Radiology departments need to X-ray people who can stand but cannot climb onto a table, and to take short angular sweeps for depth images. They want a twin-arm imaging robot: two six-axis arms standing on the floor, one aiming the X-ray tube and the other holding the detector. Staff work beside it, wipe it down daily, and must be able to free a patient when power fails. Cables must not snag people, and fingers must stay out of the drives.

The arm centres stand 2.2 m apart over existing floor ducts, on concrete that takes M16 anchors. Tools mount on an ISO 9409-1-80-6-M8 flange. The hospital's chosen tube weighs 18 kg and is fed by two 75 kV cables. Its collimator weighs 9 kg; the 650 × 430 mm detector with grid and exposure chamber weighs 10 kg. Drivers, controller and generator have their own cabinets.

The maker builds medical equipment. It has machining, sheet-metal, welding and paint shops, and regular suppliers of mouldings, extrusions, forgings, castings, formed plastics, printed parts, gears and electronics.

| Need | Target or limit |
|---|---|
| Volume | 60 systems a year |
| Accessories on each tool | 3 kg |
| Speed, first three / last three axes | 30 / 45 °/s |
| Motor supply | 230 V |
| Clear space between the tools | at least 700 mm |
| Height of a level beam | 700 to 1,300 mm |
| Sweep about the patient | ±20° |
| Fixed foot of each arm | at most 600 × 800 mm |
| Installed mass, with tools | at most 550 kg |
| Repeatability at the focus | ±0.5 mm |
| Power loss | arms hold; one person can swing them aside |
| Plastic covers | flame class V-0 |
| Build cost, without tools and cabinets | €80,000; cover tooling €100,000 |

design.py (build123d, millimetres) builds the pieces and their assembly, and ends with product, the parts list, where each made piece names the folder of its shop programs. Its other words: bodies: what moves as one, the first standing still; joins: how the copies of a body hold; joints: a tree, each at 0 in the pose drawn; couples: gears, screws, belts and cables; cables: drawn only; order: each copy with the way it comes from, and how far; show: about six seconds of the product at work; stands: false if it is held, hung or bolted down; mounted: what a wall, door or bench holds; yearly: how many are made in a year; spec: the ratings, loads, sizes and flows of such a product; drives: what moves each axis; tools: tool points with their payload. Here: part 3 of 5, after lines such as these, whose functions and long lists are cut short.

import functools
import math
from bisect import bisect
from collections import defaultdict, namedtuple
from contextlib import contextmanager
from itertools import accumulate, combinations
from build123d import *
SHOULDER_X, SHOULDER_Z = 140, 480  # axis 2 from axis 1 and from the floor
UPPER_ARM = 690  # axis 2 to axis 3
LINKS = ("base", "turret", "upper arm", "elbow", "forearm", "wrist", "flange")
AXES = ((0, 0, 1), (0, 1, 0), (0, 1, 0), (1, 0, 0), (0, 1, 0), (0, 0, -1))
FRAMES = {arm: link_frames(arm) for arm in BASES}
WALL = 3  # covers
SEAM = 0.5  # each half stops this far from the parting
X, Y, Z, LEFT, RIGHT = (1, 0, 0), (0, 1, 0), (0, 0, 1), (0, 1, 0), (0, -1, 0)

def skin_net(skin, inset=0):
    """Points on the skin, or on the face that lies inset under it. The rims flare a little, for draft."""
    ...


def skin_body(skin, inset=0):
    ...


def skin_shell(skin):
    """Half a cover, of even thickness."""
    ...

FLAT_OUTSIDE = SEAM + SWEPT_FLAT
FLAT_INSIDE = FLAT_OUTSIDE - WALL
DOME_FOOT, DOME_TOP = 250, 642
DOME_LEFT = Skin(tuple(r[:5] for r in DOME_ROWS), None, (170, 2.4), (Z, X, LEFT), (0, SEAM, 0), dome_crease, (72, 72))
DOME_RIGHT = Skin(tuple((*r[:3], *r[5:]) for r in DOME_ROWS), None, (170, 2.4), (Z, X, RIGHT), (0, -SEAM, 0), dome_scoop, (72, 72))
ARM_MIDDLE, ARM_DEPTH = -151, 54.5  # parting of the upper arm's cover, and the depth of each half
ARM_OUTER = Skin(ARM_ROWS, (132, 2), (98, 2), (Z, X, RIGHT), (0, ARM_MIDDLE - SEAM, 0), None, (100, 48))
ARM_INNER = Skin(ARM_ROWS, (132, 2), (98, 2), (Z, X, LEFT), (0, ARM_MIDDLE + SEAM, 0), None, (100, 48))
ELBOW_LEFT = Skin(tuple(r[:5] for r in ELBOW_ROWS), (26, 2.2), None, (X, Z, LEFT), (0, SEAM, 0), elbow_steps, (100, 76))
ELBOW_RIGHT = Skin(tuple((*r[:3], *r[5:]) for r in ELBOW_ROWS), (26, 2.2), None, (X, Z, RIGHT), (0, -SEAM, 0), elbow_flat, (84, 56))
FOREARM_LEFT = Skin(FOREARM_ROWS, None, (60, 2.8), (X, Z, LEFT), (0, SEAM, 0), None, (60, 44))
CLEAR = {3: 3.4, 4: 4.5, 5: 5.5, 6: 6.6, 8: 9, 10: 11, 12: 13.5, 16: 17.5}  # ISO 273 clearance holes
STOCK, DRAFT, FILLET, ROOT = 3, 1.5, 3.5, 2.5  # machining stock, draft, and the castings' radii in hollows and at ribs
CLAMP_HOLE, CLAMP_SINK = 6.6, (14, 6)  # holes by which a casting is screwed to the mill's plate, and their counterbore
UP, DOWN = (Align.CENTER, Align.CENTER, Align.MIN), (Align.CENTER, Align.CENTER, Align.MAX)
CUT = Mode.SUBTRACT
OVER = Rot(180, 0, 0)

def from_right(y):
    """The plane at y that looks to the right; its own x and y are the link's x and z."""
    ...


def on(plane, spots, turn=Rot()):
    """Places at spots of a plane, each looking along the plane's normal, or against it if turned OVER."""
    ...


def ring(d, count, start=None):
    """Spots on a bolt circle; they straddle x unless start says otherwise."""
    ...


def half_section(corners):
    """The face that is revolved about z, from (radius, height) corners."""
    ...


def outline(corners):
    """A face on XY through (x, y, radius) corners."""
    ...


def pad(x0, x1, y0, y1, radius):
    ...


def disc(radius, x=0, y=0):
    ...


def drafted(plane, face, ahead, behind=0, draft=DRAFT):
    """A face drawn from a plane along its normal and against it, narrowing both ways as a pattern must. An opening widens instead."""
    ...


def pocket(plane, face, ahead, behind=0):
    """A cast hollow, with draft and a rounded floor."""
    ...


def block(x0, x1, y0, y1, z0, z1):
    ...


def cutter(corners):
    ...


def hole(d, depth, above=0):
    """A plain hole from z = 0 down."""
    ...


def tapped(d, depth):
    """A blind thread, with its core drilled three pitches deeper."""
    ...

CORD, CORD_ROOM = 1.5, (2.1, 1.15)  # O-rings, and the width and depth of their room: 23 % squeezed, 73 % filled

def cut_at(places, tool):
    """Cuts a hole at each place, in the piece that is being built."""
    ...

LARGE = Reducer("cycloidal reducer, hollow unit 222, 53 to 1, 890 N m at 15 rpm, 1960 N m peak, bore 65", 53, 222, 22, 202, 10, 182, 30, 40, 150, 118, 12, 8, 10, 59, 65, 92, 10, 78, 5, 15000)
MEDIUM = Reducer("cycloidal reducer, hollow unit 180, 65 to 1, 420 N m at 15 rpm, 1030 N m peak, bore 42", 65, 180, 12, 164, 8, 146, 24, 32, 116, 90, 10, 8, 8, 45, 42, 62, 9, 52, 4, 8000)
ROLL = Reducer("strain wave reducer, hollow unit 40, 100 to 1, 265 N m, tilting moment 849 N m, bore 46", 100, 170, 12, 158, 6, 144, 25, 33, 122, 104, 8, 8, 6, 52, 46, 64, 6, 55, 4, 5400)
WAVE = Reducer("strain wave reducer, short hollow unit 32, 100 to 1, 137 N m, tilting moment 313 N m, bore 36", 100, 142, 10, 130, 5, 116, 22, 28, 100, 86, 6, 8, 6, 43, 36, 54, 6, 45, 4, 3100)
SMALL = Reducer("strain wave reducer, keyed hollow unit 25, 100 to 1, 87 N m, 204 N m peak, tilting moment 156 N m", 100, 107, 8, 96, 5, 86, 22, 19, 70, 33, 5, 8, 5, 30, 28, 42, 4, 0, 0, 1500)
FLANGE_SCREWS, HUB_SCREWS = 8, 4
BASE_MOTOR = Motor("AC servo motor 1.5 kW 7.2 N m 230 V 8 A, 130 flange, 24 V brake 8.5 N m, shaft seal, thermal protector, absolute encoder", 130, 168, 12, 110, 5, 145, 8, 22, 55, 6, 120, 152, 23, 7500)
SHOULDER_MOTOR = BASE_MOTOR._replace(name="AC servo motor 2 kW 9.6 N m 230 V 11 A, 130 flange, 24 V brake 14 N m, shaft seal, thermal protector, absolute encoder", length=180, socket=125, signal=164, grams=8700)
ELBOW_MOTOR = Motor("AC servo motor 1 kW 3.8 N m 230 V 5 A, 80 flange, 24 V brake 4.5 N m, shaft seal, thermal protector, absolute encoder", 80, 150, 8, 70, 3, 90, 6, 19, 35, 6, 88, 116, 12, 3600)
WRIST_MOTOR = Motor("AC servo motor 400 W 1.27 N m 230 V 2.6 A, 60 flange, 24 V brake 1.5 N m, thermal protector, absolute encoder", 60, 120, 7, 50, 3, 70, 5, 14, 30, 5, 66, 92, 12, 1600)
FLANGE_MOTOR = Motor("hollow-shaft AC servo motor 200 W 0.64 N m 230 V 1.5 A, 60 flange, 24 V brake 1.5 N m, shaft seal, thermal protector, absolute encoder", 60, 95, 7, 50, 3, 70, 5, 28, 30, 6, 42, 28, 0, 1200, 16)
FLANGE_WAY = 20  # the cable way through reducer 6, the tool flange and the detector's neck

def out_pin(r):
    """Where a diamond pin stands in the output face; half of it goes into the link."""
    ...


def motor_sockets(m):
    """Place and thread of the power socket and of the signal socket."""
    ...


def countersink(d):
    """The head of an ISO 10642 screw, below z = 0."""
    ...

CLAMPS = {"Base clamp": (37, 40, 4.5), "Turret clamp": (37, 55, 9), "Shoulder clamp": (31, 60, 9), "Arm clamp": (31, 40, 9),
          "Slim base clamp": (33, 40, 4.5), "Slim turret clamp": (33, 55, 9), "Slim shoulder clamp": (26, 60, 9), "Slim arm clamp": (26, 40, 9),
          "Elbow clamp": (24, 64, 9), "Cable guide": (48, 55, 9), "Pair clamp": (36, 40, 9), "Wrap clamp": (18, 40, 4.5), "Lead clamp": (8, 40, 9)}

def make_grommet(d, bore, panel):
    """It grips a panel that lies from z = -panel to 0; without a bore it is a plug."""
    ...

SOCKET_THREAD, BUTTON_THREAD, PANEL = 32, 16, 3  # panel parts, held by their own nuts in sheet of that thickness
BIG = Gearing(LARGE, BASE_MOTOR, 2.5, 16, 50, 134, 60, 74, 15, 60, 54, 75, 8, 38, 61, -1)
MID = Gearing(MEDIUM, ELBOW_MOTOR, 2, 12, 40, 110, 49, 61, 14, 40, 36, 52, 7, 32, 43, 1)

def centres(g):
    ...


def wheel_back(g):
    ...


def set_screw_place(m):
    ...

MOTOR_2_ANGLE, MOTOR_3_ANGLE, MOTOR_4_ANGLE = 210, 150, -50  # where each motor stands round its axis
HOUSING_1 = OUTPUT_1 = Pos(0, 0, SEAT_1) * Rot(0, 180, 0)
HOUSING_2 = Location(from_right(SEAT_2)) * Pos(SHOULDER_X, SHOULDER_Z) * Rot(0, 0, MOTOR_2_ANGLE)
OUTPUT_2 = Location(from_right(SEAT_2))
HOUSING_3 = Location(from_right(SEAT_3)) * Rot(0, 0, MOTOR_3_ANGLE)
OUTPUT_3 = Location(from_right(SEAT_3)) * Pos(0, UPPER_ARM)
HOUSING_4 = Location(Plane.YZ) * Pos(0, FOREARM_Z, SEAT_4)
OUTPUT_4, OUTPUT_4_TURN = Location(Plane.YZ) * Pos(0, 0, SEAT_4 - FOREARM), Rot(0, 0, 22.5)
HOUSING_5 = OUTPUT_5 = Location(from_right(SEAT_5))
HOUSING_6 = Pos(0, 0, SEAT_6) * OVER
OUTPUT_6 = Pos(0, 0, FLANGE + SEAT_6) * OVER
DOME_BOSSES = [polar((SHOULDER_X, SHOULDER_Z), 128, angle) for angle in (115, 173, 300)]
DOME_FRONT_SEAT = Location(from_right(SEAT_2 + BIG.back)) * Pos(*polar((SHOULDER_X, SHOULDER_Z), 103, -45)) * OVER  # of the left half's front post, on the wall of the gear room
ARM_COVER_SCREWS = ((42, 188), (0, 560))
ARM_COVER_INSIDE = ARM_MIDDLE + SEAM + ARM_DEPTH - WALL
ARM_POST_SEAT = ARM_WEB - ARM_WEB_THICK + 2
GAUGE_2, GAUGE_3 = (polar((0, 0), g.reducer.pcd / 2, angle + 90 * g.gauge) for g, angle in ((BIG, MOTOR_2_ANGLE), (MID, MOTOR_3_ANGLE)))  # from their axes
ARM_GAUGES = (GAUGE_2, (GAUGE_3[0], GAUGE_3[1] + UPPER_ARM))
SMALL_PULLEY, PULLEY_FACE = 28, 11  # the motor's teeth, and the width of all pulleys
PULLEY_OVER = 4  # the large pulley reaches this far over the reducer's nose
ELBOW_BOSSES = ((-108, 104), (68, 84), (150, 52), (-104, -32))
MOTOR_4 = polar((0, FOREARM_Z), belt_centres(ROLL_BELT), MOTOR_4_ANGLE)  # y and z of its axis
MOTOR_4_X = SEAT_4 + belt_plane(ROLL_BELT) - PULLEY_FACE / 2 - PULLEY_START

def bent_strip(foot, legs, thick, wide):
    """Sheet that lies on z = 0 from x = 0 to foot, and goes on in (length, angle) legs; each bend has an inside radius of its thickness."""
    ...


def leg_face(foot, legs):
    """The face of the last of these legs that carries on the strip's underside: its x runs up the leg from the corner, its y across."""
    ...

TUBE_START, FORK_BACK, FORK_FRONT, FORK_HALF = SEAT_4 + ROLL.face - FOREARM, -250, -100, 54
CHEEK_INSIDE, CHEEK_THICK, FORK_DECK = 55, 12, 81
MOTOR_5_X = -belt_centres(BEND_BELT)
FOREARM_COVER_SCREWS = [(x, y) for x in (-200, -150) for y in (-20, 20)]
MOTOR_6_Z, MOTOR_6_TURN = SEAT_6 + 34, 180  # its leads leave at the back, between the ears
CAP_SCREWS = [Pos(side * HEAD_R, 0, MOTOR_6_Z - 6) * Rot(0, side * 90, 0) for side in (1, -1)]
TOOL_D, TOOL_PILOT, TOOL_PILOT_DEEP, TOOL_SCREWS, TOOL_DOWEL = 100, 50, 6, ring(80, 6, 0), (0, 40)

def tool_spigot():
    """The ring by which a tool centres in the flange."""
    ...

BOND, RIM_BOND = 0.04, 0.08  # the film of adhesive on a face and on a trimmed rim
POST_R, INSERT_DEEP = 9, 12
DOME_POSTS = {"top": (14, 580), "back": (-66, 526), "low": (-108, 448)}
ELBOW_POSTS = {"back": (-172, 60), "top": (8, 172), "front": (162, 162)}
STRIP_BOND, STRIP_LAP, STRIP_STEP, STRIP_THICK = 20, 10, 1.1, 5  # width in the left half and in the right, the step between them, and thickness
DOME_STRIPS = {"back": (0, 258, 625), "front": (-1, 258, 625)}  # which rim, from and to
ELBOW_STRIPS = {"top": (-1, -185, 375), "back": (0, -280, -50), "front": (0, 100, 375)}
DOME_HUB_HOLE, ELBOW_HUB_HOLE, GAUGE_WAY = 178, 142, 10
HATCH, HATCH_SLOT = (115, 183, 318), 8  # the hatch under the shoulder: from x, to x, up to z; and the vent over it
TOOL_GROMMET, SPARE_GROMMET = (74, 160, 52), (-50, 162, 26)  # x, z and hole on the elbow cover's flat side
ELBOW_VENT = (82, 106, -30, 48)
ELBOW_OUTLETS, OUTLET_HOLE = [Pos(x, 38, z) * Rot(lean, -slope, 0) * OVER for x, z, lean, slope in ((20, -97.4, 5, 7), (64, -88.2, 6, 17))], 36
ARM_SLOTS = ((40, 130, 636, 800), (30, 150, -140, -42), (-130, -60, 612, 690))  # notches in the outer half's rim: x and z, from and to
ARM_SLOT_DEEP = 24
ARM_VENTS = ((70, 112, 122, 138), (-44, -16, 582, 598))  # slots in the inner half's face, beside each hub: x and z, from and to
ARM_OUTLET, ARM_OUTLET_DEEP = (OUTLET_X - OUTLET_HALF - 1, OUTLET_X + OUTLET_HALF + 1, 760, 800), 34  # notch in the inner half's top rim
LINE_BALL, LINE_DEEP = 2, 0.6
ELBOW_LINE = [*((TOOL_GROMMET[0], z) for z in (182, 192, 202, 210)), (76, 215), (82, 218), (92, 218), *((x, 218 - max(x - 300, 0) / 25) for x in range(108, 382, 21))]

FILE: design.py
ARM_LINE = [tuple(Edge.make_three_point_arc((40, 70), (52, 330), (-14, 628)) @ (k / 12))[:2] for k in range(13)]


def line_path(skin, line):
    """The way of the ball's centre along a panel line."""
    way = Vector(skin.axes[2])
    hits = [max(skin_body(skin).find_intersection_points(Axis((x, 0, z), way)), key=lambda hit: hit[0].dot(way)) for x, z in line]
    return Edge.make_spline([spot + normal * math.copysign(LINE_BALL / 2 - LINE_DEEP, normal.dot(way)) for spot, normal in hits])


def panel_line(skin, line):
    path, way = line_path(skin, line), Vector(skin.axes[2])
    start = Plane(path @ 0, (path % 0).cross(way).cross(path % 0), path % 0)
    return Solid.sweep(start * disc(LINE_BALL / 2), path, mode=Pos(way * 20) * path)


def make_dome_left():
    with BuildPart() as cover:
        add(skin_shell(DOME_LEFT))
        cut_at([DOME_FRONT_SEAT], hole(BOSS_BORE, 0, 160))
    return cover.part


def hatch_outline(gap, slot=0):
    return pad(HATCH[0] + gap, HATCH[1] - gap, DOME_FOOT - 30, HATCH[2] + slot - gap, 11 - gap)


def make_dome_right():
    flat = from_right(-FLAT_OUTSIDE)
    with BuildPart() as cover:
        add(skin_shell(DOME_RIGHT))
        cut_at(on(flat, [(SHOULDER_X, SHOULDER_Z)]), hole(DOME_HUB_HOLE, 15, 5))
        cut_at(on(flat, [*DOME_BOSSES, *DOME_POSTS.values()]), hole(CLEAR[5], 5, 2))
        cut_at(on(Location(flat) * Pos(SHOULDER_X, SHOULDER_Z), [GAUGE_2]), hole(GAUGE_WAY, 5, 2))
        extrude(from_right(-120) * hatch_outline(0, HATCH_SLOT), 140, mode=CUT)
    return cover.part


def make_dome_hatch():
    """It fills the opening under the shoulder, and lies behind its edges with a lip."""
    window = Solid.extrude(from_right(-158) * hatch_outline(1), (0, -102, 0))
    lip = Solid.extrude(from_right(-120) * pad(HATCH[0] - 10, HATCH[1] + 10, DOME_FOOT + 6, DOME_FOOT + 46, 5), (0, -140, 0))
    middle = (HATCH[0] + HATCH[1]) / 2
    rib = block(middle - 2, middle + 2, -170, -121, HATCH[2] - 20, HATCH[2] + HATCH_SLOT - 1)  # it halves the vent
    with BuildPart() as hatch:
        add(window.fuse(rib) & skin_body(DOME_RIGHT))
        add(lip & skin_body(DOME_RIGHT, WALL + BOND))
        add(skin_body(DOME_RIGHT, 2 * WALL), mode=CUT)
    return hatch.part


def cover_post(skin, spot, foot):
    """A post from the plane y = foot to the inside of a cover, which it meets with a wider head. An insert sits in its foot."""
    way = Vector(skin.axes[2])
    start = Location(Plane((spot[0], foot, spot[1]), z_dir=way))
    inside = skin_body(skin, WALL + BOND)
    length = max((p - start.position).dot(way) for p, _ in inside.find_intersection_points(Axis(start.position, way)))
    with BuildPart() as post:
        with Locations(start):
            add(cutter([(0, 0), (POST_R - 3, 0), (POST_R, 3), (POST_R, length - 30), (POST_R + 5, length - 18), (POST_R + 5, length + 40), (0, length + 40)]))
        near = Solid.make_cylinder(20, length - 28, Plane(start))
        add(near.fuse(inside & Solid.make_cylinder(19, 80, Plane(start).offset(length - 30))), mode=Mode.INTERSECT)
        cut_at([start * OVER], hole(6, INSERT_DEEP + 6))
    return post.part


def make_dome_post_top():
    return cover_post(DOME_LEFT, DOME_POSTS["top"], -FLAT_INSIDE)


def make_dome_post_back():
    return cover_post(DOME_LEFT, DOME_POSTS["back"], -FLAT_INSIDE)


def make_dome_post_low():
    return cover_post(DOME_LEFT, DOME_POSTS["low"], -FLAT_INSIDE)


def make_dome_post_front():
    return cover_boss(DOME_FRONT_SEAT, skin_body(DOME_LEFT, WALL + BOND), 160)


def make_elbow_post_back():
    return cover_post(ELBOW_LEFT, ELBOW_POSTS["back"], -FLAT_INSIDE)


def make_elbow_post_top():
    return cover_post(ELBOW_LEFT, ELBOW_POSTS["top"], -FLAT_INSIDE)


def make_elbow_post_front():
    return cover_post(ELBOW_LEFT, ELBOW_POSTS["front"], -FLAT_INSIDE)


def seam_strip(skin, rim, start, end):
    along, across, deep = (Vector(v) for v in skin.axes)
    spots = [Vector(skin.origin) + along * row[rim][0] + across * row[rim][1] for row in skin_net(skin, WALL) if start < row[rim][0] < end]
    normals = [(b - a).cross(deep).normalized() for a, b in zip(spots[:1] + spots, spots[1:] + spots[-1:])]
    inward = math.copysign(1, normals[0].dot(across)) * (-1 if rim else 1)

    def band(outer):
        a, b = (Edge.make_spline([spot + normal * inward * inset for spot, normal in zip(spots, normals)]) for inset in (outer, STRIP_THICK))
        return Face(Wire([a, Edge.make_line(a @ 1, b @ 1), b, Edge.make_line(b @ 0, a @ 0)]))

    with BuildPart() as strip:
        add(Pos(-deep) * Solid.extrude(band(-2), deep * (STRIP_BOND + 1)))
        add(skin_body(skin, WALL + 1.5 * BOND), mode=Mode.INTERSECT)
        add(Solid.extrude(band(STRIP_STEP), -deep * (STRIP_LAP + 2 * SEAM)))
    return strip.part


def make_dome_strip_back():
    return seam_strip(DOME_LEFT, *DOME_STRIPS["back"])


def make_dome_strip_front():
    return seam_strip(DOME_LEFT, *DOME_STRIPS["front"])


def make_elbow_strip_top():
    return seam_strip(ELBOW_LEFT, *ELBOW_STRIPS["top"])


def make_elbow_strip_back():
    return seam_strip(ELBOW_LEFT, *ELBOW_STRIPS["back"])


def make_elbow_strip_front():
    return seam_strip(ELBOW_LEFT, *ELBOW_STRIPS["front"])


def make_arm_post():
    length = ARM_POST_SEAT - (ARM_MIDDLE - SEAM - ARM_DEPTH + WALL + BOND)
    with BuildPart() as post:
        revolve(half_section([(0, 0), (POST_R, 0), (POST_R, length - 14), (POST_R + 5, length - 4), (POST_R + 5, length), (0, length)]), Axis.Z)
        cut_at([OVER], hole(6, INSERT_DEEP + 6))
    return post.part


def make_arm_cover_outer():
    with BuildPart() as cover:
        add(skin_shell(ARM_OUTER))
        for slot in ARM_SLOTS:
            extrude(from_right(ARM_MIDDLE) * pad(*slot, 0), ARM_SLOT_DEEP, mode=CUT)
    return cover.part

def make_arm_cover_inner():
    face = from_right(ARM_COVER_INSIDE + WALL)
    with BuildPart() as cover:
        add(skin_shell(ARM_INNER))
        for g, z in ((BIG, 0), (MID, UPPER_ARM)):
            cut_at(on(face, [(0, z)], OVER), hole(g.reducer.out + 22, 20, 2))
        cut_at(on(face, ARM_COVER_SCREWS, OVER), hole(CLEAR[5], 5, 2))
        cut_at(on(face, ARM_GAUGES, OVER), hole(GAUGE_WAY, 5, 2))
        extrude(from_right(ARM_MIDDLE) * pad(*ARM_OUTLET, 0), -ARM_OUTLET_DEEP, mode=CUT)
        for vent in ARM_VENTS:
            extrude(from_right(ARM_COVER_INSIDE - 8) * pad(*vent, 7), -15, mode=CUT)
        add(panel_line(ARM_INNER, ARM_LINE), mode=CUT)
    return cover.part


def make_elbow_cover_left():
    with BuildPart() as cover:
        add(skin_shell(ELBOW_LEFT))
        cut_at(ELBOW_OUTLETS, hole(OUTLET_HOLE, 7, 3))
    return cover.part


def make_elbow_cover_right():
    flat = from_right(-FLAT_OUTSIDE)
    with BuildPart() as cover:
        add(skin_shell(ELBOW_RIGHT))
        for x, z, d in ((0, 0, ELBOW_HUB_HOLE), TOOL_GROMMET, SPARE_GROMMET):
            cut_at(on(flat, [(x, z)]), hole(d, 30, 2))
        extrude(flat.offset(2) * pad(*ELBOW_VENT, 11), -20, mode=CUT)
        cut_at(on(flat, [*ELBOW_BOSSES, *ELBOW_POSTS.values()]), hole(CLEAR[5], 5, 2))
        cut_at(on(flat, [GAUGE_3]), hole(GAUGE_WAY, 15, 2))
        add(panel_line(ELBOW_RIGHT, ELBOW_LINE), mode=CUT)
    return cover.part


def make_vent_grille():
    """It keeps fingers out of the elbow."""
    (x0, x1, z0, z1), inside = ELBOW_VENT, from_right(BOND - FLAT_INSIDE)
    with BuildPart() as grille:
        with BuildSketch(inside):
            add(pad(x0 - 4, x1 + 4, z0 - 4, z1 + 4, 14))
            with Locations(((x0 + x1) / 2, (z0 + z1) / 2)):
                with GridLocations(0, 8, 1, 8):
                    SlotOverall(x1 - x0 - 2, 5, mode=CUT)
        extrude(amount=-PRINTED_WALL)
    return grille.part


# ---------------------------------------------------------------- covers of forearm and wrist
WRIST_SLOT, CAP_R, CAP_HALF, CAP_OPEN = -90, 84, 52, -58  # the slot's end, and the drum that turns in it
PRINTED_WALL = 2
BOSS_FLOOR, BOSS_BORE, BOSS_R = 4, 10.5, 11  # the bosses that are bonded into forearm cover and tube hood
FOREARM_BOSSES = [Pos(x, y, side * FORK_HALF) * Rot(0, 90 - side * 90, 0) for x, y in FOREARM_COVER_SCREWS if y > 0 for side in (1, -1)]


def make_forearm_cover():
    """The left half; turned over, it is the right one."""
    with BuildPart() as cover:
        add(skin_shell(FOREARM_LEFT))
        add(block(WRIST_SLOT, 200, -CHEEK_INSIDE, CHEEK_INSIDE, -100, 100), mode=CUT)
        cut_at(FOREARM_BOSSES, hole(BOSS_BORE, 0, 50))
    return cover.part


def cover_boss(place, inside, most=120):
    """A cup for one screw, from the seat at place to the inside of a cover."""
    with BuildPart() as boss:
        add(cutter([(CLEAR[5] / 2, 0), (8, 0), (BOSS_R, 14), (BOSS_R, most), (BOSS_BORE / 2, most), (BOSS_BORE / 2, BOSS_FLOOR), (CLEAR[5] / 2, BOSS_FLOOR)]))
        add(place.inverse() * inside, mode=Mode.INTERSECT)
    return boss.part


def make_forearm_boss():
    return cover_boss(FOREARM_BOSSES[0], skin_body(FOREARM_LEFT, WALL + 1.5 * BOND))


def make_slot_liner():
    """It walls the slot in round the fork's cheek, and keeps fingers from the belt."""
    back, outside = WRIST_SLOT - WALL, CHEEK_INSIDE + 7
    with BuildPart() as liner:
        add(block(back, 100, SEAM, outside, -100, 100))
        add(block(WRIST_SLOT, 101, 0, CHEEK_INSIDE, -101, 101), mode=CUT)
        extrude(from_right(0) * outline([(-110, -62, 0), (-12, -75, 0), (-12, 75, 0), (-110, 62, 0)]), -outside, mode=CUT)
        extrude(from_right(0) * disc(WAVE.od / 2 + 6), -outside, mode=CUT)
        add(skin_body(FOREARM_LEFT, WALL + 1.5 * BOND), mode=Mode.INTERSECT)
    return liner.part


def make_wrist_cap():
    with BuildPart() as bosses:
        with Locations(*CAP_SCREWS):
            Cylinder(8, 30, align=UP)
        Cylinder(CAP_R - 1, 2 * CAP_HALF, rotation=(90, 0, 0), mode=Mode.INTERSECT)
    with BuildPart() as cap:
        Cylinder(CAP_R, 2 * CAP_HALF, rotation=(90, 0, 0))
        fillet(cap.edges().filter_by(GeomType.CIRCLE), 1)
        Cylinder(CAP_R - PRINTED_WALL, 2 * CAP_HALF, rotation=(90, 0, 0), mode=CUT)
        add(block(-100, 100, -100, 100, -100, CAP_OPEN), mode=CUT)
        add(bosses.part)
        cut_at([place * Pos(0, 0, BOSS_FLOOR) for place in CAP_SCREWS], hole(8.5, 0, 30))
        cut_at(CAP_SCREWS, hole(CLEAR[4], 0, BOSS_FLOOR))
    return cap.part


# ---------------------------------------------------------------- detector, in the flange's frame: x is the way it looks
PANEL_Y, PANEL_Z, PANEL_HALF, PANEL_ROUND = (-230, 500), (-598, -92), 31, 22  # its frame, half its thickness, its corners
FRAME_WALL, FRAME_WEB, FRAME_LEDGE, WEB_FACE = 11, 9, 46, -2
PLATE_SHEET = 2
NECK_HALF, NECK_FLARES = 66, (-148, 205)
NECK_SCREWS = [(-20, y) for y in (-80, -58, 58, 80)]  # frame to neck
NECK_DOWELS, NECK_CABLE_WAY, PLUG_WAY = ((14, -64), (14, 70)), (-20, 0), 16  # the lead's plug passes every hole on its way
PANEL_SOCKET, PANEL_PLUG = Pos(-19, 0, -520), (12, 7, 14.5, 40, 8)  # on the back of the flat panel, looking up
NECK_FLANGE_SCREWS = [spot for spot in TOOL_SCREWS if abs(spot[0]) < 30]
NECK_SCREW_SEAT = -30
CABLE_INLET = (0, -76, 20)  # y, z and hole of the plug on the back, behind which the lead is guided down
NECK_PLATE_FOOT = PANEL_Z[1] - 16
BACK_SCREWS = [(PANEL_Y[1] - 12, PANEL_Z[1] - 12), (PANEL_Y[1] - 12, PANEL_Z[0] + 12), (PANEL_Y[0] + 12, PANEL_Z[0] + 12), (PANEL_Y[0] + 6, sum(PANEL_Z) / 2), (PANEL_Y[1] - 6, sum(PANEL_Z) / 2)]
NECK_PLATE_SCREWS = [(PANEL_Y[0] + 22, PANEL_Z[1] - 7), (-52, -40)]
SENSOR_CENTRE, SENSOR_HALF = (sum(PANEL_Y) / 2, sum(PANEL_Z) / 2), (336, 226)  # the flat panel, 650 x 430 active
SENSOR_LAYERS = {"Flat panel": 16, "Exposure chamber": 6, "Scatter grid": 3}
SENSOR_SCREWS = [(SENSOR_CENTRE[0] + y, SENSOR_CENTRE[1] + z) for y in (-290, 0, 290) for z in (-218, 218)]
SENSOR_CLEAR = 5.8  # ISO 273 coarse, as the panel's threads lie far apart
GRID_SCREWS = [(SENSOR_CENTRE[0] + y, SENSOR_CENTRE[1] + z) for y in (-329, 329) for z in (-200, 200)]
FRAME_CLAMPS = on(Plane.YZ.offset(WEB_FACE - FRAME_WEB), [(SENSOR_CENTRE[0] + y, SENSOR_CENTRE[1] + z) for y in (-260, 260) for z in (-218, 218)], OVER)
FACE_SCREWS = ([(SENSOR_CENTRE[0] + y, z) for y in (-300, -100, 100, 300) for z in (PANEL_Z[0] + 6, PANEL_Z[1] - 6)] +
               [(y, SENSOR_CENTRE[1] + z) for y in (PANEL_Y[0] + 6, PANEL_Y[1] - 6) for z in (-110, 110)])
BUTTON_SPOT, BUTTON_CUP_D, BUTTON_CUP_DEEP = (363, -138), 58, 9
POD = (245, 300, -435, -250, 90)  # the small box on the back: y and z from and to, height
POD_SCREWS = [(y, z) for y in (POD[0] + 16, POD[1] - 16) for z in (POD[2] + 16, POD[3] - 16)]
BACK, BACK_OUTSIDE = Plane.YZ.offset(-PANEL_HALF), Plane.YZ.offset(-PANEL_HALF - PLATE_SHEET)


def frame_outline(inset, radius=None):
    return pad(PANEL_Y[0] + inset, PANEL_Y[1] - inset, PANEL_Z[0] + inset, PANEL_Z[1] - inset, radius or PANEL_ROUND - inset)


def neck_outline(inset=0):
    foot, half = PANEL_Z[1], NECK_HALF - inset
    return outline([(NECK_FLARES[0], foot, 0), (NECK_FLARES[1], foot, 0), (NECK_FLARES[1], foot + 2, 0), (half + 4, foot + 10, 62), (half, -inset, 0), (-half, -inset, 0),
                    (-half - 2, foot + 2, 70), (NECK_FLARES[0], foot + 2, 0)])


def detector_frame_casting():
    reach, middle = PANEL_HALF + STOCK, sum(PANEL_Y) / 2
    with BuildPart() as casting:
        add(drafted(Plane.YZ, frame_outline(-STOCK), reach, reach))
        add(pocket(Plane.YZ.offset(reach), frame_outline(FRAME_WALL, 30), 0, reach), mode=CUT)
        add(pocket(Plane.YZ.offset(-reach), frame_outline(FRAME_WALL + 2, 30), reach + WEB_FACE - FRAME_WEB), mode=CUT)
        for y0, y1 in ((PANEL_Y[0] + FRAME_LEDGE, middle - 16), (middle + 16, PANEL_Y[1] - FRAME_LEDGE)):
            add(drafted(Plane.YZ.offset(WEB_FACE - FRAME_WEB), pad(y0, y1, PANEL_Z[0] + FRAME_LEDGE, PANEL_Z[1] - FRAME_LEDGE, 30), FRAME_WEB - WEB_FACE), mode=CUT)
    return casting.part


def make_detector_frame():
    top = Pos(0, 0, PANEL_Z[1])
    with BuildPart() as frame:
        add(detector_frame_casting())
        extrude(Plane.YZ * frame_outline(0), PANEL_HALF, both=True, mode=Mode.INTERSECT)
        extrude(Plane.YZ.offset(WEB_FACE) * frame_outline(FRAME_WALL + 8, 14), 10, mode=CUT)  # seat of the flat panel
        extrude(BACK * pad(-100, 108, PANEL_Z[1] - FRAME_WALL - 24, PANEL_Z[1] - FRAME_WALL, 11), PANEL_HALF + WEB_FACE - FRAME_WEB + 2, mode=CUT)  # seat of the neck's screws
        web = on(Plane.YZ.offset(WEB_FACE - FRAME_WEB + 2), SENSOR_SCREWS, OVER)
        cut_at(web, hole(12, 0, 4))
        cut_at(web, hole(SENSOR_CLEAR, FRAME_WEB))
        cut_at(on(BACK, [*BACK_SCREWS, NECK_PLATE_SCREWS[0]], OVER), tapped(4, 10))
        cut_at(on(Plane.YZ.offset(PANEL_HALF), FACE_SCREWS), tapped(3, 8))
        cut_at(on(top, NECK_SCREWS), hole(CLEAR[8], FRAME_WALL + 1))
        cut_at(on(top, [NECK_CABLE_WAY]), hole(PLUG_WAY, FRAME_WALL + 1))
        cut_at(on(top, NECK_DOWELS), hole(6, FRAME_WALL + 2))
        cut_at(FRAME_CLAMPS, hole(CLAMP_HOLE, FRAME_WEB))
    return frame.part


def make_detector_neck():
    foot = Pos(0, 0, PANEL_Z[1])
    with BuildPart() as neck:
        extrude(Plane.YZ * neck_outline(), PANEL_HALF, both=True)
        add(tool_spigot())
        cut_at([Pos()], hole(43, 2))  # room for the heads of the flange's screws
        cut_at(on(Plane.XY, NECK_FLANGE_SCREWS), hole(CLEAR[8], 40))
        cut_at(on(Pos(0, 0, NECK_SCREW_SEAT), NECK_FLANGE_SCREWS), hole(14, 80))
        cut_at(on(Plane.XY, [TOOL_DOWEL]), hole(8, 11))
        cut_at(on(foot, NECK_SCREWS, OVER), tapped(8, 16))
        cut_at(on(foot, NECK_DOWELS, OVER), hole(6, 11))
        cut_at(on(BACK, [CABLE_INLET[:2]], OVER), hole(28, PANEL_HALF + 12))
        cut_at([Pos()], hole(FLANGE_WAY, -CABLE_INLET[1]))
        cut_at(on(foot, [NECK_CABLE_WAY], OVER), hole(PLUG_WAY, 12))
        cut_at(on(BACK, NECK_PLATE_SCREWS[1:], OVER), tapped(4, 10))
    return neck.part


def back_sheet(screws, mode):
    """The sheet over the back of frame and neck, with the corner at the right of the neck cut away or kept alone."""
    with BuildPart() as sheet:
        with BuildSketch(BACK_OUTSIDE):
            add(frame_outline(0))
            add(neck_outline())
            gap = SEAM if mode == CUT else -SEAM
            add(pad(PANEL_Y[0] - 10, gap, NECK_PLATE_FOOT - gap, 10, 0), mode=mode)
            add(disc(CABLE_INLET[2] / 2, *CABLE_INLET[:2]), mode=CUT)
            with Locations(*screws):
                Circle(CLEAR[4] / 2, mode=CUT)
        extrude(amount=PLATE_SHEET)
    return sheet.part


def make_detector_back():
    with BuildPart() as back:
        add(back_sheet(BACK_SCREWS + POD_SCREWS, CUT))
        cut_at(on(BACK, [BUTTON_SPOT]), hole(BUTTON_CUP_D, PLATE_SHEET))
        extrude(BACK * pad(POD[0] + 10, POD[1] - 10, POD[2] + 30, POD[3] - 30, 8), -PLATE_SHEET, mode=CUT)  # over the panel's service port
    return back.part


def make_neck_plate():
    return back_sheet(NECK_PLATE_SCREWS, Mode.INTERSECT)


def make_button_cup():
    r, floor = BUTTON_CUP_D / 2 - 0.3, -BUTTON_CUP_DEEP
    with BuildPart() as cup:
        revolve(half_section([(BUTTON_THREAD / 2 + 0.3, floor), (r - 10, floor), (r - 2, 0), (r, 0), (r, -PLATE_SHEET), (r + 4, -PLATE_SHEET), (r + 4, -PLATE_SHEET - 2), (r - 2, -PLATE_SHEET - 2),
                              (r - 9, floor - PANEL), (BUTTON_THREAD / 2 + 0.3, floor - PANEL)]), Axis.Z)
    return cup.part


def make_detector_pod():
    y0, y1, z0, z1, high = POD
    with BuildPart() as pod:
        extrude(BACK_OUTSIDE * pad(y0, y1, z0, z1, 16), -high)
        fillet(pod.faces().sort_by(Axis.X)[0].edges(), 8)
        with BuildPart(mode=CUT) as room:
            extrude(BACK_OUTSIDE * pad(y0 + PRINTED_WALL, y1 - PRINTED_WALL, z0 + PRINTED_WALL, z1 - PRINTED_WALL, 16 - PRINTED_WALL), PRINTED_WALL - high)
            fillet(room.faces().sort_by(Axis.X)[0].edges(), 8 - PRINTED_WALL)
        with Locations(*on(BACK_OUTSIDE, POD_SCREWS)):
            Cylinder(6, high - 1, align=DOWN)
        cut_at(on(BACK_OUTSIDE, POD_SCREWS), hole(5, 10))
        top = BACK_OUTSIDE.offset(-high)
        y, z = (y0 + y1) / 2, (z0 + z1) / 2
        extrude(top * pad(y - 10, y + 10, z - 12, z + 12, 3), 5, mode=CUT)  # service port and lamp holes
        cut_at(on(top, [(y, z + up) for up in (-60, 30, 66, 80)], OVER), hole(5, 5))
    return pod.part


def sensor_socket():
    return Location(Plane.YZ.offset(WEB_FACE)).inverse() * PANEL_SOCKET


def make_sensor_layer(name):
    """Flat panel, exposure chamber or grid, lying on its back."""
    thick = SENSOR_LAYERS[name]
    with BuildPart() as layer:
        extrude(Pos(*SENSOR_CENTRE) * pad(-SENSOR_HALF[0], SENSOR_HALF[0], -SENSOR_HALF[1], SENSOR_HALF[1], 10), thick)
        if name == "Flat panel":
            cut_at(on(Plane.XY, SENSOR_SCREWS, OVER), hole(5, 11))
            with Locations(sensor_socket()):
                with Locations((4, 0, 0)):
                    Box(26, 28, 24, align=DOWN)
            cut_at([sensor_socket()], hole(12, 8))
        cut_at(on(Pos(0, 0, thick), GRID_SCREWS), hole(4, 9) if name == "Flat panel" else hole(CLEAR[4], thick))
    return layer.part


def make_carbon_face():
    with BuildPart() as face:
        extrude(Plane.YZ.offset(PANEL_HALF) * frame_outline(1), PLATE_SHEET)
        cut_at(on(Plane.YZ.offset(PANEL_HALF + PLATE_SHEET), FACE_SCREWS), cutter([(0, -PLATE_SHEET), (1.6, -PLATE_SHEET), (1.6, -1.76), *countersink(3)[1:]]))
    return face.part


# ---------------------------------------------------------------- tube head, in the flange's frame: x is the beam
FOCUS = (50, -190)  # x and z of the tube's axis
TUBE_R, TUBE_HALF, TUBE_END, PORT = 70, 205, 238, 80  # housing, its grey ends, and the port ahead of the axis
PORT_SCREWS, PORT_FLANGE_D, PORT_FLANGE_THICK, PORT_RIM, PORT_WINDOW = ring(92, 4), 136, 26, 6, 74
LINER_WALL, LINER_LAP = 3, 5  # lead lines the port flange, and reaches into the shields of tube and collimator
HORNS, HORN_REACH = (-34, 34), 105  # high-voltage sockets on the back
HORN_SOCKETS, HORN_PLUG = [Pos(FOCUS[0] - HORN_REACH, y, FOCUS[1]) * Rot(0, -90, 0) for y in HORNS], (32, 14, 34, 38, 14)
COLLIMATOR_X, COLLIMATOR_HALF, COLLIMATOR_Z = (FOCUS[0] + PORT + PORT_FLANGE_THICK - PORT_RIM, 312), 118, (-308, -10)
WINDOW_DEEP = 22
CLAMP_THICK, CLAMP_SCREWS = 5, ((-26, 94), (26, 94))  # half rings behind the port flange's rim
CLAMP_SQUEEZE = 0.2  # the rim stands that far out of the collimator, so that the half rings bear on it
CRADLE_TOP, CRADLE_THICK, SADDLE_Y, SADDLE_THICK, SADDLE_HALF, SADDLE_GAP = -14, 14, 76, 24, 94, 2
SADDLE_SCREWS = [(FOCUS[0] + x, y) for x in (-60, 0, 60) for y in (-SADDLE_Y, SADDLE_Y)]
SADDLE_DOWELS = [(FOCUS[0] + x, y) for x in (-30, 30) for y in (-SADDLE_Y, SADDLE_Y)]
TUBE_PIN = Pos(FOCUS[0], SADDLE_Y, FOCUS[1] + TUBE_R)  # a dowel in the left saddle sets the beam's direction, and the tube's place along its axis
CAP_BOLT_X, CAP_EAR, CAP_DEEP = 84, 55, 88
RELIEF_FOOT, RELIEF_LEGS, RELIEF_THICK, RELIEF_WIDE = 28, [(82, 90)], 3, 176  # the bracket that takes the pull of the high-voltage cables
RELIEF_TOP, RELIEF_SCREW = CLAMPS["Wrap clamp"][1] + RELIEF_FOOT, 9  # its upper edge above the tube's axis, and its screws below that
RELIEF_CLAMPS = on(leg_face(RELIEF_FOOT, RELIEF_LEGS), [(74, y) for y in HORNS])
RELIEF_SCREWS = on(Pos(RELIEF_SCREW, 0, RELIEF_THICK), ((0, -SADDLE_Y), (0, SADDLE_Y)))
HOOD_X, HOOD_HALF, HOOD_Z, HOOD_DRAFT = (-138, COLLIMATOR_X[0] - 1), 112, (-302, -3), 3
HOOD_BLEND = 6  # where the barrel leaves the side
HOOD_SCREW_Z = 80  # above the tube's axis
BEAM = Location(Plane.YZ) * Pos(0, FOCUS[1], FOCUS[0])  # z along the beam, from the focus
LOOP_HOLES, LOOP_HOLE_D = ((72, 45), (2, 32), (-18, 52), (-80, 60)), 16  # x and y of the cable ways in the floor of the left hood


def make_xray_tube():
    with BuildPart() as tube:
        with Locations(Location(from_right(0)) * Pos(*FOCUS)):
            cap = [(TUBE_R, TUBE_END - 16), (TUBE_R - 2, TUBE_END - 16), (TUBE_R - 2, TUBE_END - 14), (TUBE_R, TUBE_END - 14), (TUBE_R, TUBE_END - 6), (TUBE_R - 5, TUBE_END - 1), (0, TUBE_END)]
            add(cutter([*((r, -z) for r, z in cap[::-1]), *cap]))  # a groove parts each end cap from the housing
        with Locations(BEAM):
            Cylinder(56, PORT, align=UP)
            with Locations(*((y, 0) for y in HORNS)):
                Cylinder(22, HORN_REACH, align=DOWN)
        add(block(FOCUS[0] - 35, FOCUS[0] + 58, -58, 58, FOCUS[1] - TUBE_R - 8, FOCUS[1] - 30))  # terminal box
        cut_at([BEAM * Pos(0, 0, PORT)], hole(50, 8))
        cut_at([BEAM * Pos(0, 0, PORT)], hole(PORT_WINDOW, LINER_LAP))
        cut_at(HORN_SOCKETS, hole(HORN_PLUG[0], HORN_PLUG[1] + 1))
        cut_at([TUBE_PIN], hole(8, 7, 1))
        cut_at(on(BEAM * Pos(0, 0, PORT), PORT_SCREWS), hole(6, 13))
    return tube.part


def port_flange_section():
    rim, neck = (PORT_FLANGE_D - 0.1) / 2, PORT_FLANGE_THICK - PORT_RIM - CLAMP_SQUEEZE
    return [(PORT_WINDOW / 2, 0), (56, 0), (56, neck), (rim, neck), (rim, PORT_FLANGE_THICK - 0.6), (rim - 0.6, PORT_FLANGE_THICK), (PORT_WINDOW / 2, PORT_FLANGE_THICK)]


def make_port_flange():
    with BuildPart() as flange:
        revolve(half_section(port_flange_section()), Axis.Z)
        screws = on(Pos(0, 0, PORT_FLANGE_THICK - 7), PORT_SCREWS)
        cut_at(screws, hole(CLEAR[6], PORT_FLANGE_THICK))
        cut_at(screws, hole(11, 0, 7))
        with BuildSketch(Plane.XY.offset(PORT_FLANGE_THICK)):  # index notches every 90 degrees; round
            with Locations(*ring(PORT_FLANGE_D, 4, 0)):
                Circle(4, mode=Mode.ADD)
        extrude(amount=-PORT_RIM - CLAMP_SQUEEZE, mode=CUT)
    return flange.part


def make_collimator_clamp():
    with BuildPart() as clamp:
        with BuildSketch():
            Circle(80)
            add(pad(-38, 38, 60, 104, 10))
            Circle(57, mode=CUT)
            add(pad(-100, 100, -100, 4, 0), mode=CUT)
            with Locations(*CLAMP_SCREWS):
                Circle(CLEAR[6] / 2, mode=CUT)
        extrude(amount=-CLAMP_THICK)
    return clamp.part


def make_collimator():
    (x0, x1), (z0, z1) = COLLIMATOR_X, COLLIMATOR_Z
    back = BEAM * Pos(0, 0, x0 - FOCUS[0])
    with BuildPart() as case:
        extrude(Plane.XY.offset(z0) * pad(x0, x1, -COLLIMATOR_HALF, COLLIMATOR_HALF, 8), z1 - z0)
        with BuildSketch(Plane.XY.offset(z1 - 22)):  # seam of the control lid
            add(pad(x0 - 2, x1 + 2, -COLLIMATOR_HALF - 2, COLLIMATOR_HALF + 2, 0))
            add(pad(x0 + 1, x1 - 1, 1 - COLLIMATOR_HALF, COLLIMATOR_HALF - 1, 7), mode=CUT)
        extrude(amount=1.5, mode=CUT)
        with BuildPart():  # socket housing underneath, with its sloping back and the seam of its lid
            extrude(Plane.XY.offset(z0) * pad(x0 + 14, x1 - 20, -70, 70, 10), -34)
            extrude(Plane.XZ * outline([(x0 + 14, z0, 0), (x1, z0, 0), (x1, z0 - 34, 0), (x0 + 62, z0 - 34, 12), (x0 + 14, z0 - 8, 0)]), 80, both=True, mode=Mode.INTERSECT)
            add(block(x1 - 21.5, x1, -1, 1, z0 - 34, z0), mode=CUT)
        with Locations(*((x1 - 35, y, z1) for y in (-55, 55))):  # blade knobs
            Cylinder(17, 16, align=UP)
        for side in (1, -1):  # screws of the side panels
            for spot, d in (((x0 + 26, z1 - 44), 18), ((x1 - 14, z1 - 50), 8), ((x1 - 14, z0 + 14), 8)):
                cut_at(on(from_right(side * COLLIMATOR_HALF), [spot], Rot(90 + side * 90, 0, 0)), cutter([(0, 0), (d / 2, 0), (d / 2, -2), (0.3 * d, -2), (0.25 * d, -0.5), (0, -0.5)]))
        front = Plane.YZ.offset(x1)
        extrude(front * pad(-72, 72, FOCUS[1] - 86, FOCUS[1] + 86, 6), -3, mode=CUT)  # the window lies in a stepped frame
        extrude(front * pad(-64, 64, FOCUS[1] - 78, FOCUS[1] + 78, 4), -WINDOW_DEEP, mode=CUT)
        extrude(front * pad(12, 22, z1 - 19, z1 - 3, 3), -6, mode=CUT)  # slot of the tape measure
        with Locations(front * Pos(-60, z1 - 72)):  # catch of the accessory rails
            Cylinder(8, 14, align=UP)
        cut_at([back * OVER], hole(PORT_FLANGE_D, PORT_RIM))
        cut_at([back * OVER], hole(PORT_WINDOW, PORT_RIM + LINER_LAP + 0.3))
        with Locations(back * Pos(0, PORT_FLANGE_D / 2, 1)):  # index pin
            Cylinder(3.9, PORT_RIM, align=UP)
        cut_at(on(back, [(x, side * y) for x, y in CLAMP_SCREWS for side in (1, -1)], OVER), hole(6, 14))
    return case.part


def make_collimator_window():
    with BuildPart() as window:
        extrude(Plane.YZ.offset(COLLIMATOR_X[1] - WINDOW_DEEP) * pad(-63, 63, FOCUS[1] - 77, FOCUS[1] + 77, 4), 2)
        with BuildSketch(Plane.YZ.offset(COLLIMATOR_X[1] - WINDOW_DEEP + 2)):  # the cross by which the light field is aimed
            with Locations((0, FOCUS[1])):
                Rectangle(120, 1)
                Rectangle(1, 148)
        extrude(amount=-0.4, mode=CUT)
    return window.part


def make_collimator_rail():
    with BuildPart() as rail:
        extrude(Plane.XY.offset(COLLIMATOR_Z[0] + 6) * outline([(0, -16, 0), (9, -16, 0), (9, -21, 0), (16, -21, 2), (16, -2, 0), (14, -2, 0), (14, 2, 0), (16, 2, 0), (16, 16, 5), (0, 16, 0)]), COLLIMATOR_Z[1] - COLLIMATOR_Z[0] - 12)
    return rail.part


def make_cradle_plate():
    top = Pos(0, 0, CRADLE_TOP)
    with BuildPart() as plate:
        extrude(Plane(top) * pad(-56, FOCUS[0] + 78, -SADDLE_Y - 14, SADDLE_Y + 14, 12), -CRADLE_THICK)
        Cylinder(TOOL_D / 2, -CRADLE_TOP, align=DOWN)
        add(tool_spigot())
        cut_at([Pos()], hole(43, 30))
        cut_at(on(Plane.XY, TOOL_SCREWS), hole(CLEAR[8], 30))
        cut_at(on(Plane.XY, [TOOL_DOWEL]), hole(8, 11))
        cut_at(on(top, SADDLE_SCREWS), hole(CLEAR[6], CRADLE_THICK))
        cut_at(on(top, SADDLE_SCREWS), hole(11, 6.5))
        cut_at(on(top, SADDLE_DOWELS), hole(6, CRADLE_THICK))
    return plate.part


SADDLE_HIGH = CRADLE_TOP - CRADLE_THICK - FOCUS[1]
SADDLE_CROWN = Pos(0, TUBE_R) * Rot(90, 0, 0)
SADDLE_BACK = [Pos(-SADDLE_HALF, up) * Rot(0, -90, 0) for up in (HOOD_SCREW_Z, RELIEF_TOP - RELIEF_SCREW)]


def on_saddle(spots):
    """Places on the top of a saddle, under spots of the cradle plate."""
    return [Pos(x - FOCUS[0], SADDLE_HIGH) * Rot(-90, 0, 0) for x, y in spots if y > 0]


def make_tube_saddle():
    """About the tube's axis, with y up."""
    with BuildPart() as saddle:
        with BuildSketch():
            add(outline([(-SADDLE_HALF, SADDLE_GAP / 2, 0), (SADDLE_HALF, SADDLE_GAP / 2, 0), (SADDLE_HALF, 95, 20), (72, SADDLE_HIGH, 0), (-72, SADDLE_HIGH, 0), (-SADDLE_HALF, 95, 20)]))
            Circle(TUBE_R, mode=CUT)
            add(pad(-54, 54, 90, SADDLE_HIGH - 26, 14), mode=CUT)
        extrude(amount=SADDLE_THICK / 2, both=True)
        cut_at(on_saddle(SADDLE_SCREWS), tapped(6, 15))
        cut_at(on_saddle(SADDLE_DOWELS), hole(6, 11))
        cut_at([SADDLE_CROWN], hole(8, 11, 1))
        cut_at([Pos(x, SADDLE_GAP / 2) * Rot(90, 0, 0) for x in (-CAP_BOLT_X, CAP_BOLT_X)], tapped(8, 17))
        cut_at(SADDLE_BACK, tapped(5, 14))
    return saddle.part


def make_tube_clamp():
    with BuildPart() as cap:
        with BuildSketch():
            add(outline([(-SADDLE_HALF, -SADDLE_GAP / 2, 0), (SADDLE_HALF, -SADDLE_GAP / 2, 0), (SADDLE_HALF, -CAP_EAR, 0), (74, -CAP_EAR, 6.2), (42, -CAP_DEEP, 20),
                         (-42, -CAP_DEEP, 20), (-74, -CAP_EAR, 6.2), (-SADDLE_HALF, -CAP_EAR, 0)]))
            Circle(TUBE_R, mode=CUT)
        extrude(amount=SADDLE_THICK / 2, both=True)
        cut_at([Pos(x, -CAP_EAR) * Rot(90, 0, 0) for x in (-CAP_BOLT_X, CAP_BOLT_X)], hole(CLEAR[8], CAP_EAR))
        cut_at([Pos(0, -CAP_DEEP) * Rot(90, 0, 0)], tapped(5, 12))
    return cap.part


def make_relief_bracket():
    with BuildPart() as bracket:
        add(bent_strip(RELIEF_FOOT, RELIEF_LEGS, RELIEF_THICK, RELIEF_WIDE))
        cut_at(RELIEF_SCREWS, hole(CLEAR[5], RELIEF_THICK))
        cut_at(RELIEF_CLAMPS, hole(6, RELIEF_THICK))
    return bracket.part


def hood_body(inset, past=0):
    """The left hood as a solid, inset from its outside; past carries it on beyond its rim."""
    (x0, x1), (z0, z1) = HOOD_X, HOOD_Z

    def side(y):
        off = inset / math.cos(math.radians(HOOD_DRAFT)) + y * math.tan(math.radians(HOOD_DRAFT))
        front = x1 + 30 - off
        return (from_right(y) * outline([(x0 + off, z0 + off, 34 - off), (front, z0 + off, 0), (front, z1 - off, 0), (x0 + off, z1 - off, 94 - off)])).outer_wire()

    with BuildPart() as body:
        add(Solid.make_loft([side(SEAM - past), side(HOOD_HALF - inset)], ruled=True))
        fillet([e for e in body.faces().sort_by(Axis.Y)[-1].edges() if e.center().X < x1], 14 - inset)
        with Locations(Location(from_right(0)) * Pos(*FOCUS) * OVER):  # the barrel over the tube's end
            add(Solid.revolve(Plane.XZ * outline([(0, 90, 0), (94 - inset, 90, 0), (84 - inset, TUBE_HALF + 8 - inset, 12 - inset), (0, TUBE_HALF + 8 - inset, 0)]), 360, Axis.Z))
        fillet(body.edges(Select.NEW), HOOD_BLEND + inset)
    return body.part


def hood_screw_places(side):
    """On the saddle and on the clamp; each has its x along the tube, outward."""
    return [Location(Plane(spot, x_dir=(0, side, 0), z_dir=way)) for spot, way in
            (((FOCUS[0] - SADDLE_HALF, side * SADDLE_Y, FOCUS[1] + HOOD_SCREW_Z), (-1, 0, 0)), ((FOCUS[0], side * SADDLE_Y, FOCUS[1] - CAP_DEEP), (0, 0, -1)))]


def horn_place(side):
    """Where a high-voltage cable passes the back of a hood."""
    lean = math.radians(HOOD_DRAFT)
    return Location(Plane((HOOD_X[0] + HORNS[1] * math.tan(lean), side * HORNS[1], FOCUS[1]), (math.sin(lean), side * math.cos(lean), 0), (-math.cos(lean), side * math.sin(lean), 0)))


def hood_notch(r, start=-HORNS[1]):
    """It runs out at the parting, so that a hood goes on over the plugged cable."""
    return outline([(start, -r, 0), (r, -r, r), (r, r, r), (start, r, 0)])


def make_edge_grommet():
    r, start = SPARE_GROMMET[2] / 2, 1 - HORNS[1]
    with BuildPart() as grommet:
        extrude(Plane.XY.offset(2) * hood_notch(r - 0.3, start), -WALL - 4)
        for z in (0.1, -WALL - 2):
            extrude(Plane.XY.offset(z) * hood_notch(r + 2.5, start), 1.9)
        add(hole(20, 10, 10), mode=CUT)
    return grommet.part


def hood_floor_place(x, y):
    return Pos(x, y, HOOD_Z[0] + y * math.tan(math.radians(HOOD_DRAFT))) * Rot(180 + HOOD_DRAFT, 0, 0)


@functools.cache
def hood_shell():
    with BuildPart() as hood:
        add(hood_body(0))
        add(hood_body(WALL, 1), mode=CUT)
        add(block(HOOD_X[1], 200, -10, 250, -320, 10), mode=CUT)
    return hood.part


@functools.cache
def tube_hood():
    with BuildPart() as hood:
        add(hood_shell())
        cut_at(hood_screw_places(1), hole(BOSS_BORE, 0, 120))
        cut_at([Pos()], hole(TOOL_D + 3, 12))
        cut_at([Location(from_right(TUBE_HALF + 10)) * Pos(*FOCUS) * OVER], hole(2 * TUBE_R + 3, 12))
        extrude(Plane.YZ.offset(HOOD_X[0] - 1) * Pos(HORNS[1], FOCUS[1]) * hood_notch(SPARE_GROMMET[2] / 2), 10, mode=CUT)
    return hood.part


def make_tube_hood_left():
    with BuildPart() as hood:
        add(tube_hood())
        cut_at([hood_floor_place(*spot) for spot in LOOP_HOLES], hole(LOOP_HOLE_D, 5, 1))
    return hood.part


def make_tube_hood_right():
    with BuildPart() as hood:
        add(mirror(tube_hood(), Plane.XZ, mode=Mode.PRIVATE))
    return hood.part


def make_hood_boss_back():
    return cover_boss(hood_screw_places(1)[0], hood_body(WALL + BOND))


def make_hood_boss_floor():
    return cover_boss(hood_screw_places(1)[1], hood_body(WALL + BOND))


GRIP_HIGH, GLAND_FLANGE, GLAND_SCREWS = 18, 3, [(x, y) for x in (-17, 17) for y in (-17, 17)]
GLAND_SEAT = Pos(0, 0, GRIP_HIGH)


def make_cable_grip():
    """The block under the hood from which a loop of cable hangs."""
    with BuildPart() as grip:
        extrude(Plane.XY.offset(BOND) * pad(-26, 26, -24, 24, 6), GRIP_HIGH - BOND)
        cut_at([GLAND_SEAT], hole(LOOP_HOLE_D, GRIP_HIGH))
        cut_at(on(GLAND_SEAT, GLAND_SCREWS), hole(5, 10))
    return grip.part


def make_cable_gland():
    with BuildPart() as gland:
        extrude(pad(-23, 23, -23, 23, 5), GLAND_FLANGE)
        with BuildSketch():
            RegularPolygon(12, 6, major_radius=False)
        extrude(amount=14)
        add(cutter([(0, 14), (11, 14), (8, 26), (0, 26)]))
        cut_at([Pos(0, 0, 26)], hole(10.2, 26))
        cut_at(on(Pos(0, 0, GLAND_FLANGE), GLAND_SCREWS), hole(CLEAR[4], GLAND_FLANGE))
    return gland.part


def make_sleeve_grommet():
    with BuildPart() as grommet:
        add(make_grommet(LOOP_HOLE_D, 11, WALL))
        add(cutter([(5.5, 2), (8.6, 2), (6.5, 24), (5.5, 24)]))
    return grommet.part


# ---------------------------------------------------------------- putting it together
PLACES, BODIES, JOINS, ORDER = defaultdict(list), defaultdict(list), [], [[]]
JOINTS, COUPLES, DRIVES, CABLES = [], [], [], []
FAR = 500  # from where a piece is brought in
ABOVE, BELOW = (0, 0, FAR), (0, 0, -FAR)
FROM_LEFT, FROM_RIGHT, FROM_FRONT, FROM_BEHIND = (0, FAR, 0), (0, -FAR, 0), (FAR, 0, 0), (-FAR, 0, 0)


def point(place, spot=(0, 0, 0)):
    return [round(c, 3) for c in (place * Pos(*spot)).position]


def heading(place, way=Z):
    return [round(c, 5) for c in (place * Pos(*way)).position - place.position]


def copy_of(name, body, place):
    PLACES[name].append(place)
    BODIES[body].append(f"{name}-{len(PLACES[name])}")
    return BODIES[body][-1]


def bring(copies, place, *moves):
    """One step of the order. Its moves lead from the seat outward, in the frame of place."""
    if len(moves) > 1:
        ORDER[-1].append({"put": copies, "path": [heading(place, move) for move in moves]})
    elif ORDER[-1]:
        ORDER[-1].append({"put": copies, "from": heading(place, Vector(moves[0]).normalized()), "travel": Vector(moves[0]).length})
    else:
        ORDER[-1].append({"put": copies})


def put(name, body, place, *moves, join=None):
    """One copy; join is the copy that holds it, and how."""
    copy = copy_of(name, body, place)
    bring([copy], place, *(moves or [ABOVE]))
    if join:
        JOINS.append([copy, *join])
    return copy


def fasten(name, body, places, *moves, join=None):
    """Screws, pins or inserts; those that look the same way go in in one step."""
    steps, moves = defaultdict(list), moves or [(0, 0, 60)]
    for place in places:
        steps[tuple(c for move in moves for c in heading(place, Vector(move).normalized()))].append((copy_of(name, body, place), place))
    for step in steps.values():
        bring([copy for copy, _ in step], step[0][1], *moves)
        JOINS.extend([copy, *join] for copy, _ in step if join)

def pin_pair(size, body, places, holder):
    """A round dowel, and a diamond pin with its lands across the line between the two, both pressed into holder."""
    dowel, diamond = places
    x, y, _ = point(diamond.inverse() * dowel)
    fasten(f"Dowel {size}", body, [dowel], join=(holder, "press"))
    fasten(f"Diamond pin {size}", body, [diamond * Rot(0, 0, math.degrees(math.atan2(y, x)) - 90)], join=(holder, "press"))


@contextmanager
def aside(name, place, *moves):
    """What is put in here is built on the bench first, and then brought in as one."""
    ORDER.append([])
    yield
    steps = ORDER.pop()
    ORDER[-1].append({"group": name, "steps": steps})
    first = not any("put" in step for step in ORDER[-1])
    ORDER[-1].append({"put": ["@" + name]}) if first else bring(["@" + name], place, *(moves or [ABOVE]))


def body_of(arm, link):
    return "floor" if link == "base" else f"{arm} {link}"


def hinge(name, parent, child, place, axis=Z, **more):
    JOINTS.append({"name": name, "type": "hinge", "on": parent, "moves": child, "at": point(place), "axis": heading(place, axis), **more})


# Range from the upright pose, speed, and rated and peak torque at the joint
# Rated torque is the motor's times 159 at 80 % (axes 1, 2) or times 100 at 78 % (axis 6); on axis 4 it is the motor's times 171 at 70 %; on axes 3 and 5 it is the reducer's.
# At the joints' 5 rpm a cycloidal unit bears 1.39 times its rating at 15 rpm for the same life: 1237 and 584 N m.
# Each peak is what the reducer bears in starting and stopping, and the driver limits the current to it; on axes 4 and 6 it is the motor's.
# The ranges are the bare arm's. The controller keeps a fitted tool off the arm and the floor, which ends axis 5 near 100 degrees
RANGES = ((-165, 165), (-90, 90), (-95, 65), (-165, 165), (-115, 115), (-135, 135))
SPEEDS, RATED, PEAK = (30, 30, 30, 45, 45, 45), (910, 1215, 584, 150, 137, 50), (1960, 1960, 1030, 450, 333, 150)
REDUCERS = {"Large": LARGE, "Medium": MEDIUM, "Roll": ROLL, "Wave": WAVE, "Small": SMALL}
MOTORS = {"Base": BASE_MOTOR, "Shoulder": SHOULDER_MOTOR, "Elbow": ELBOW_MOTOR, "Wrist": WRIST_MOTOR, "Flange": FLANGE_MOTOR}
# For each axis: its reducer, the link and frame of the reducer's housing, those of its output, its motor, and the motor's frame in the first link.
Drive = namedtuple("Drive", "size link housing out_link output motor motor_place")
ROLL_AXIS, BEND_AXIS = HOUSING_4 * Rot(0, 0, MOTOR_4_ANGLE), HOUSING_5 * Rot(0, 0, 180)  # x toward the motor
DRIVE = {1: Drive("Large", "turret", HOUSING_1, "base", OUTPUT_1, "Base", HOUSING_1 * Pos(centres(BIG), 0, -BIG.back) * Rot(0, 0, 90)),
         2: Drive("Large", "turret", HOUSING_2, "upper arm", OUTPUT_2, "Shoulder", HOUSING_2 * Pos(centres(BIG), 0, -BIG.back) * Rot(0, 0, 90)),
         3: Drive("Medium", "elbow", HOUSING_3, "upper arm", OUTPUT_3, "Elbow", HOUSING_3 * Pos(centres(MID), 0, -MID.back) * Rot(0, 0, -90)),
         4: Drive("Roll", "elbow", HOUSING_4, "forearm", OUTPUT_4 * OUTPUT_4_TURN, "Wrist", Location(Plane.YZ) * Pos(*MOTOR_4, MOTOR_4_X) * Rot(0, 0, 90)),
         5: Drive("Wave", "forearm", HOUSING_5, "wrist", OUTPUT_5, "Wrist", Location(from_right(FORK_DECK)) * Pos(MOTOR_5_X, 0) * Rot(0, 180, 0)),
         6: Drive("Small", "wrist", HOUSING_6, "flange", OUTPUT_6, "Flange", Pos(0, 0, MOTOR_6_Z) * OVER * Rot(0, 0, MOTOR_6_TURN))}
GEARING = {"Large": BIG, "Medium": MID}
WHEELS = {"Large": ("Large wheel", "Cap screw M5x16", wheel_back(BIG)), "Medium": ("Medium wheel", "Cap screw M4x12", wheel_back(MID)),
          "Roll": ("Roll pulley", "Cap screw M4x12", PULLEY_OVER - PULLEY_FACE), "Wave": ("Large pulley", "Cap screw M4x12", PULLEY_OVER - PULLEY_FACE)}
FLANGE_SCREW = {"Large": "Cap screw M10x40", "Medium": "Cap screw M8x30", "Roll": "Cap screw M6x25", "Wave": "Cap screw M5x20", "Small": "Cap screw M5x16"}
# All screws of drives, links and tools are class 12.9 and go in with thread locker; earth screws bear on bare, masked spots
# The hubs' screws bear on hardened washers, at 90 N m (M12) and 50 N m (M10); those of the tube's clamps get 12 N m, and the tool flange's M5 get 9. The foundry delivers the A356 links in temper T6
DOWEL_IN = 10  # how deep a dowel sits in the piece that it is pressed into


def fit_reducer(arm, n, outside=False):
    """Reducer n with its wheel, screwed into its link. One that goes in from outside is held by the other face of its flange."""
    d, frames = DRIVE[n], FRAMES[arm]
    r, place, body, shaft = REDUCERS[d.size], frames[d.link] * d.housing, body_of(arm, d.link), f"{arm} input {n}"
    with aside(f"{arm} reducer {n}", place, BELOW if outside else ABOVE):
        unit = [copy_of(f"{d.size} reducer", body, place), copy_of(f"{d.size} reducer output", body_of(arm, d.out_link), frames[d.out_link] * d.output),
                copy_of(f"{d.size} reducer input", shaft, place * Rot(0, 0, MOTOR_6_TURN * (n == 6)))]
        bring(unit[:], place, ABOVE)
        fasten(f"Diamond pin {r.pin}x{2 * r.pin}", body_of(arm, d.out_link), [frames[d.out_link] * d.output * out_pin(r) * Pos(0, 0, -r.pin)], join=(unit[1], "press"))
        if d.size in WHEELS:
            wheel, screw, head = WHEELS[d.size]
            end = place * Pos(0, 0, -r.depth - r.nose)
            unit.append(put(wheel, shaft, end, BELOW))
            fasten(screw, shaft, on(end * Pos(0, 0, head), ring(r.hub_pcd, HUB_SCREWS), OVER))
    fasten(FLANGE_SCREW[d.size], body, on(place, ring(r.pcd, FLANGE_SCREWS), OVER) if outside else on(place * Pos(0, 0, r.flange), ring(r.pcd, FLANGE_SCREWS)))
    hinge(shaft, body, shaft, place)
    along = Vector(heading(place)).dot(Vector(heading(frames[LINKS[n]], AXES[n - 1]))) * (1 if d.out_link == LINKS[n] else -1)
    COUPLES.append({"follows": shaft, "drive": f"{arm} axis {n}", "ratio": -round(along) * r.ratio, "between": unit[2:0:-1], "unit": True})
    return unit[-1]


def take_motor(arm, n, rotor):
    d = DRIVE[n]
    place = FRAMES[arm][d.link] * d.motor_place
    motor = [copy_of(f"{d.motor} motor", body_of(arm, d.link), place), copy_of(f"{d.motor} motor shaft", rotor, place)]
    bring(motor, place, BELOW)
    DRIVES.append({"joint": f"{arm} axis {n}", "by": motor, "rated": RATED[n - 1], "peak": PEAK[n - 1], "speed": SPEEDS[n - 1], "brake": True})
    return place, MOTORS[d.motor], body_of(arm, d.link)


def key_on(name, rotor, place, m):
    """A pinion or pulley, against the shoulder of its motor's shaft."""
    copy = put(name, rotor, place * Pos(0, 0, m.lip + 1))
    fasten("Set screw M5x6", rotor, [place * Pos(0, 0, m.lip + 1) * set_screw_place(m)])
    return copy


def screw_motor(screw, body, place, m):
    fasten(screw, body, on(place * Pos(0, 0, -m.flange), ring(m.pcd, 4), OVER), (0, 0, m.length + 30))


def lay_cord(bore, body, face):
    """An O-ring, into its room in a face."""
    put(f"O-ring {bore}", body, face * Pos(0, 0, -CORD_ROOM[1] / 2))


def plug_motor(body, place, m, *moves):
    for kind, (socket, thread) in zip(("Motor", "Signal"), motor_sockets(m)):
        fasten(f"{kind} plug M{thread}", body, [place * socket], *moves)


def clamp_of(arm, name):
    return name if arm == "tube" else "Slim " + name.lower()
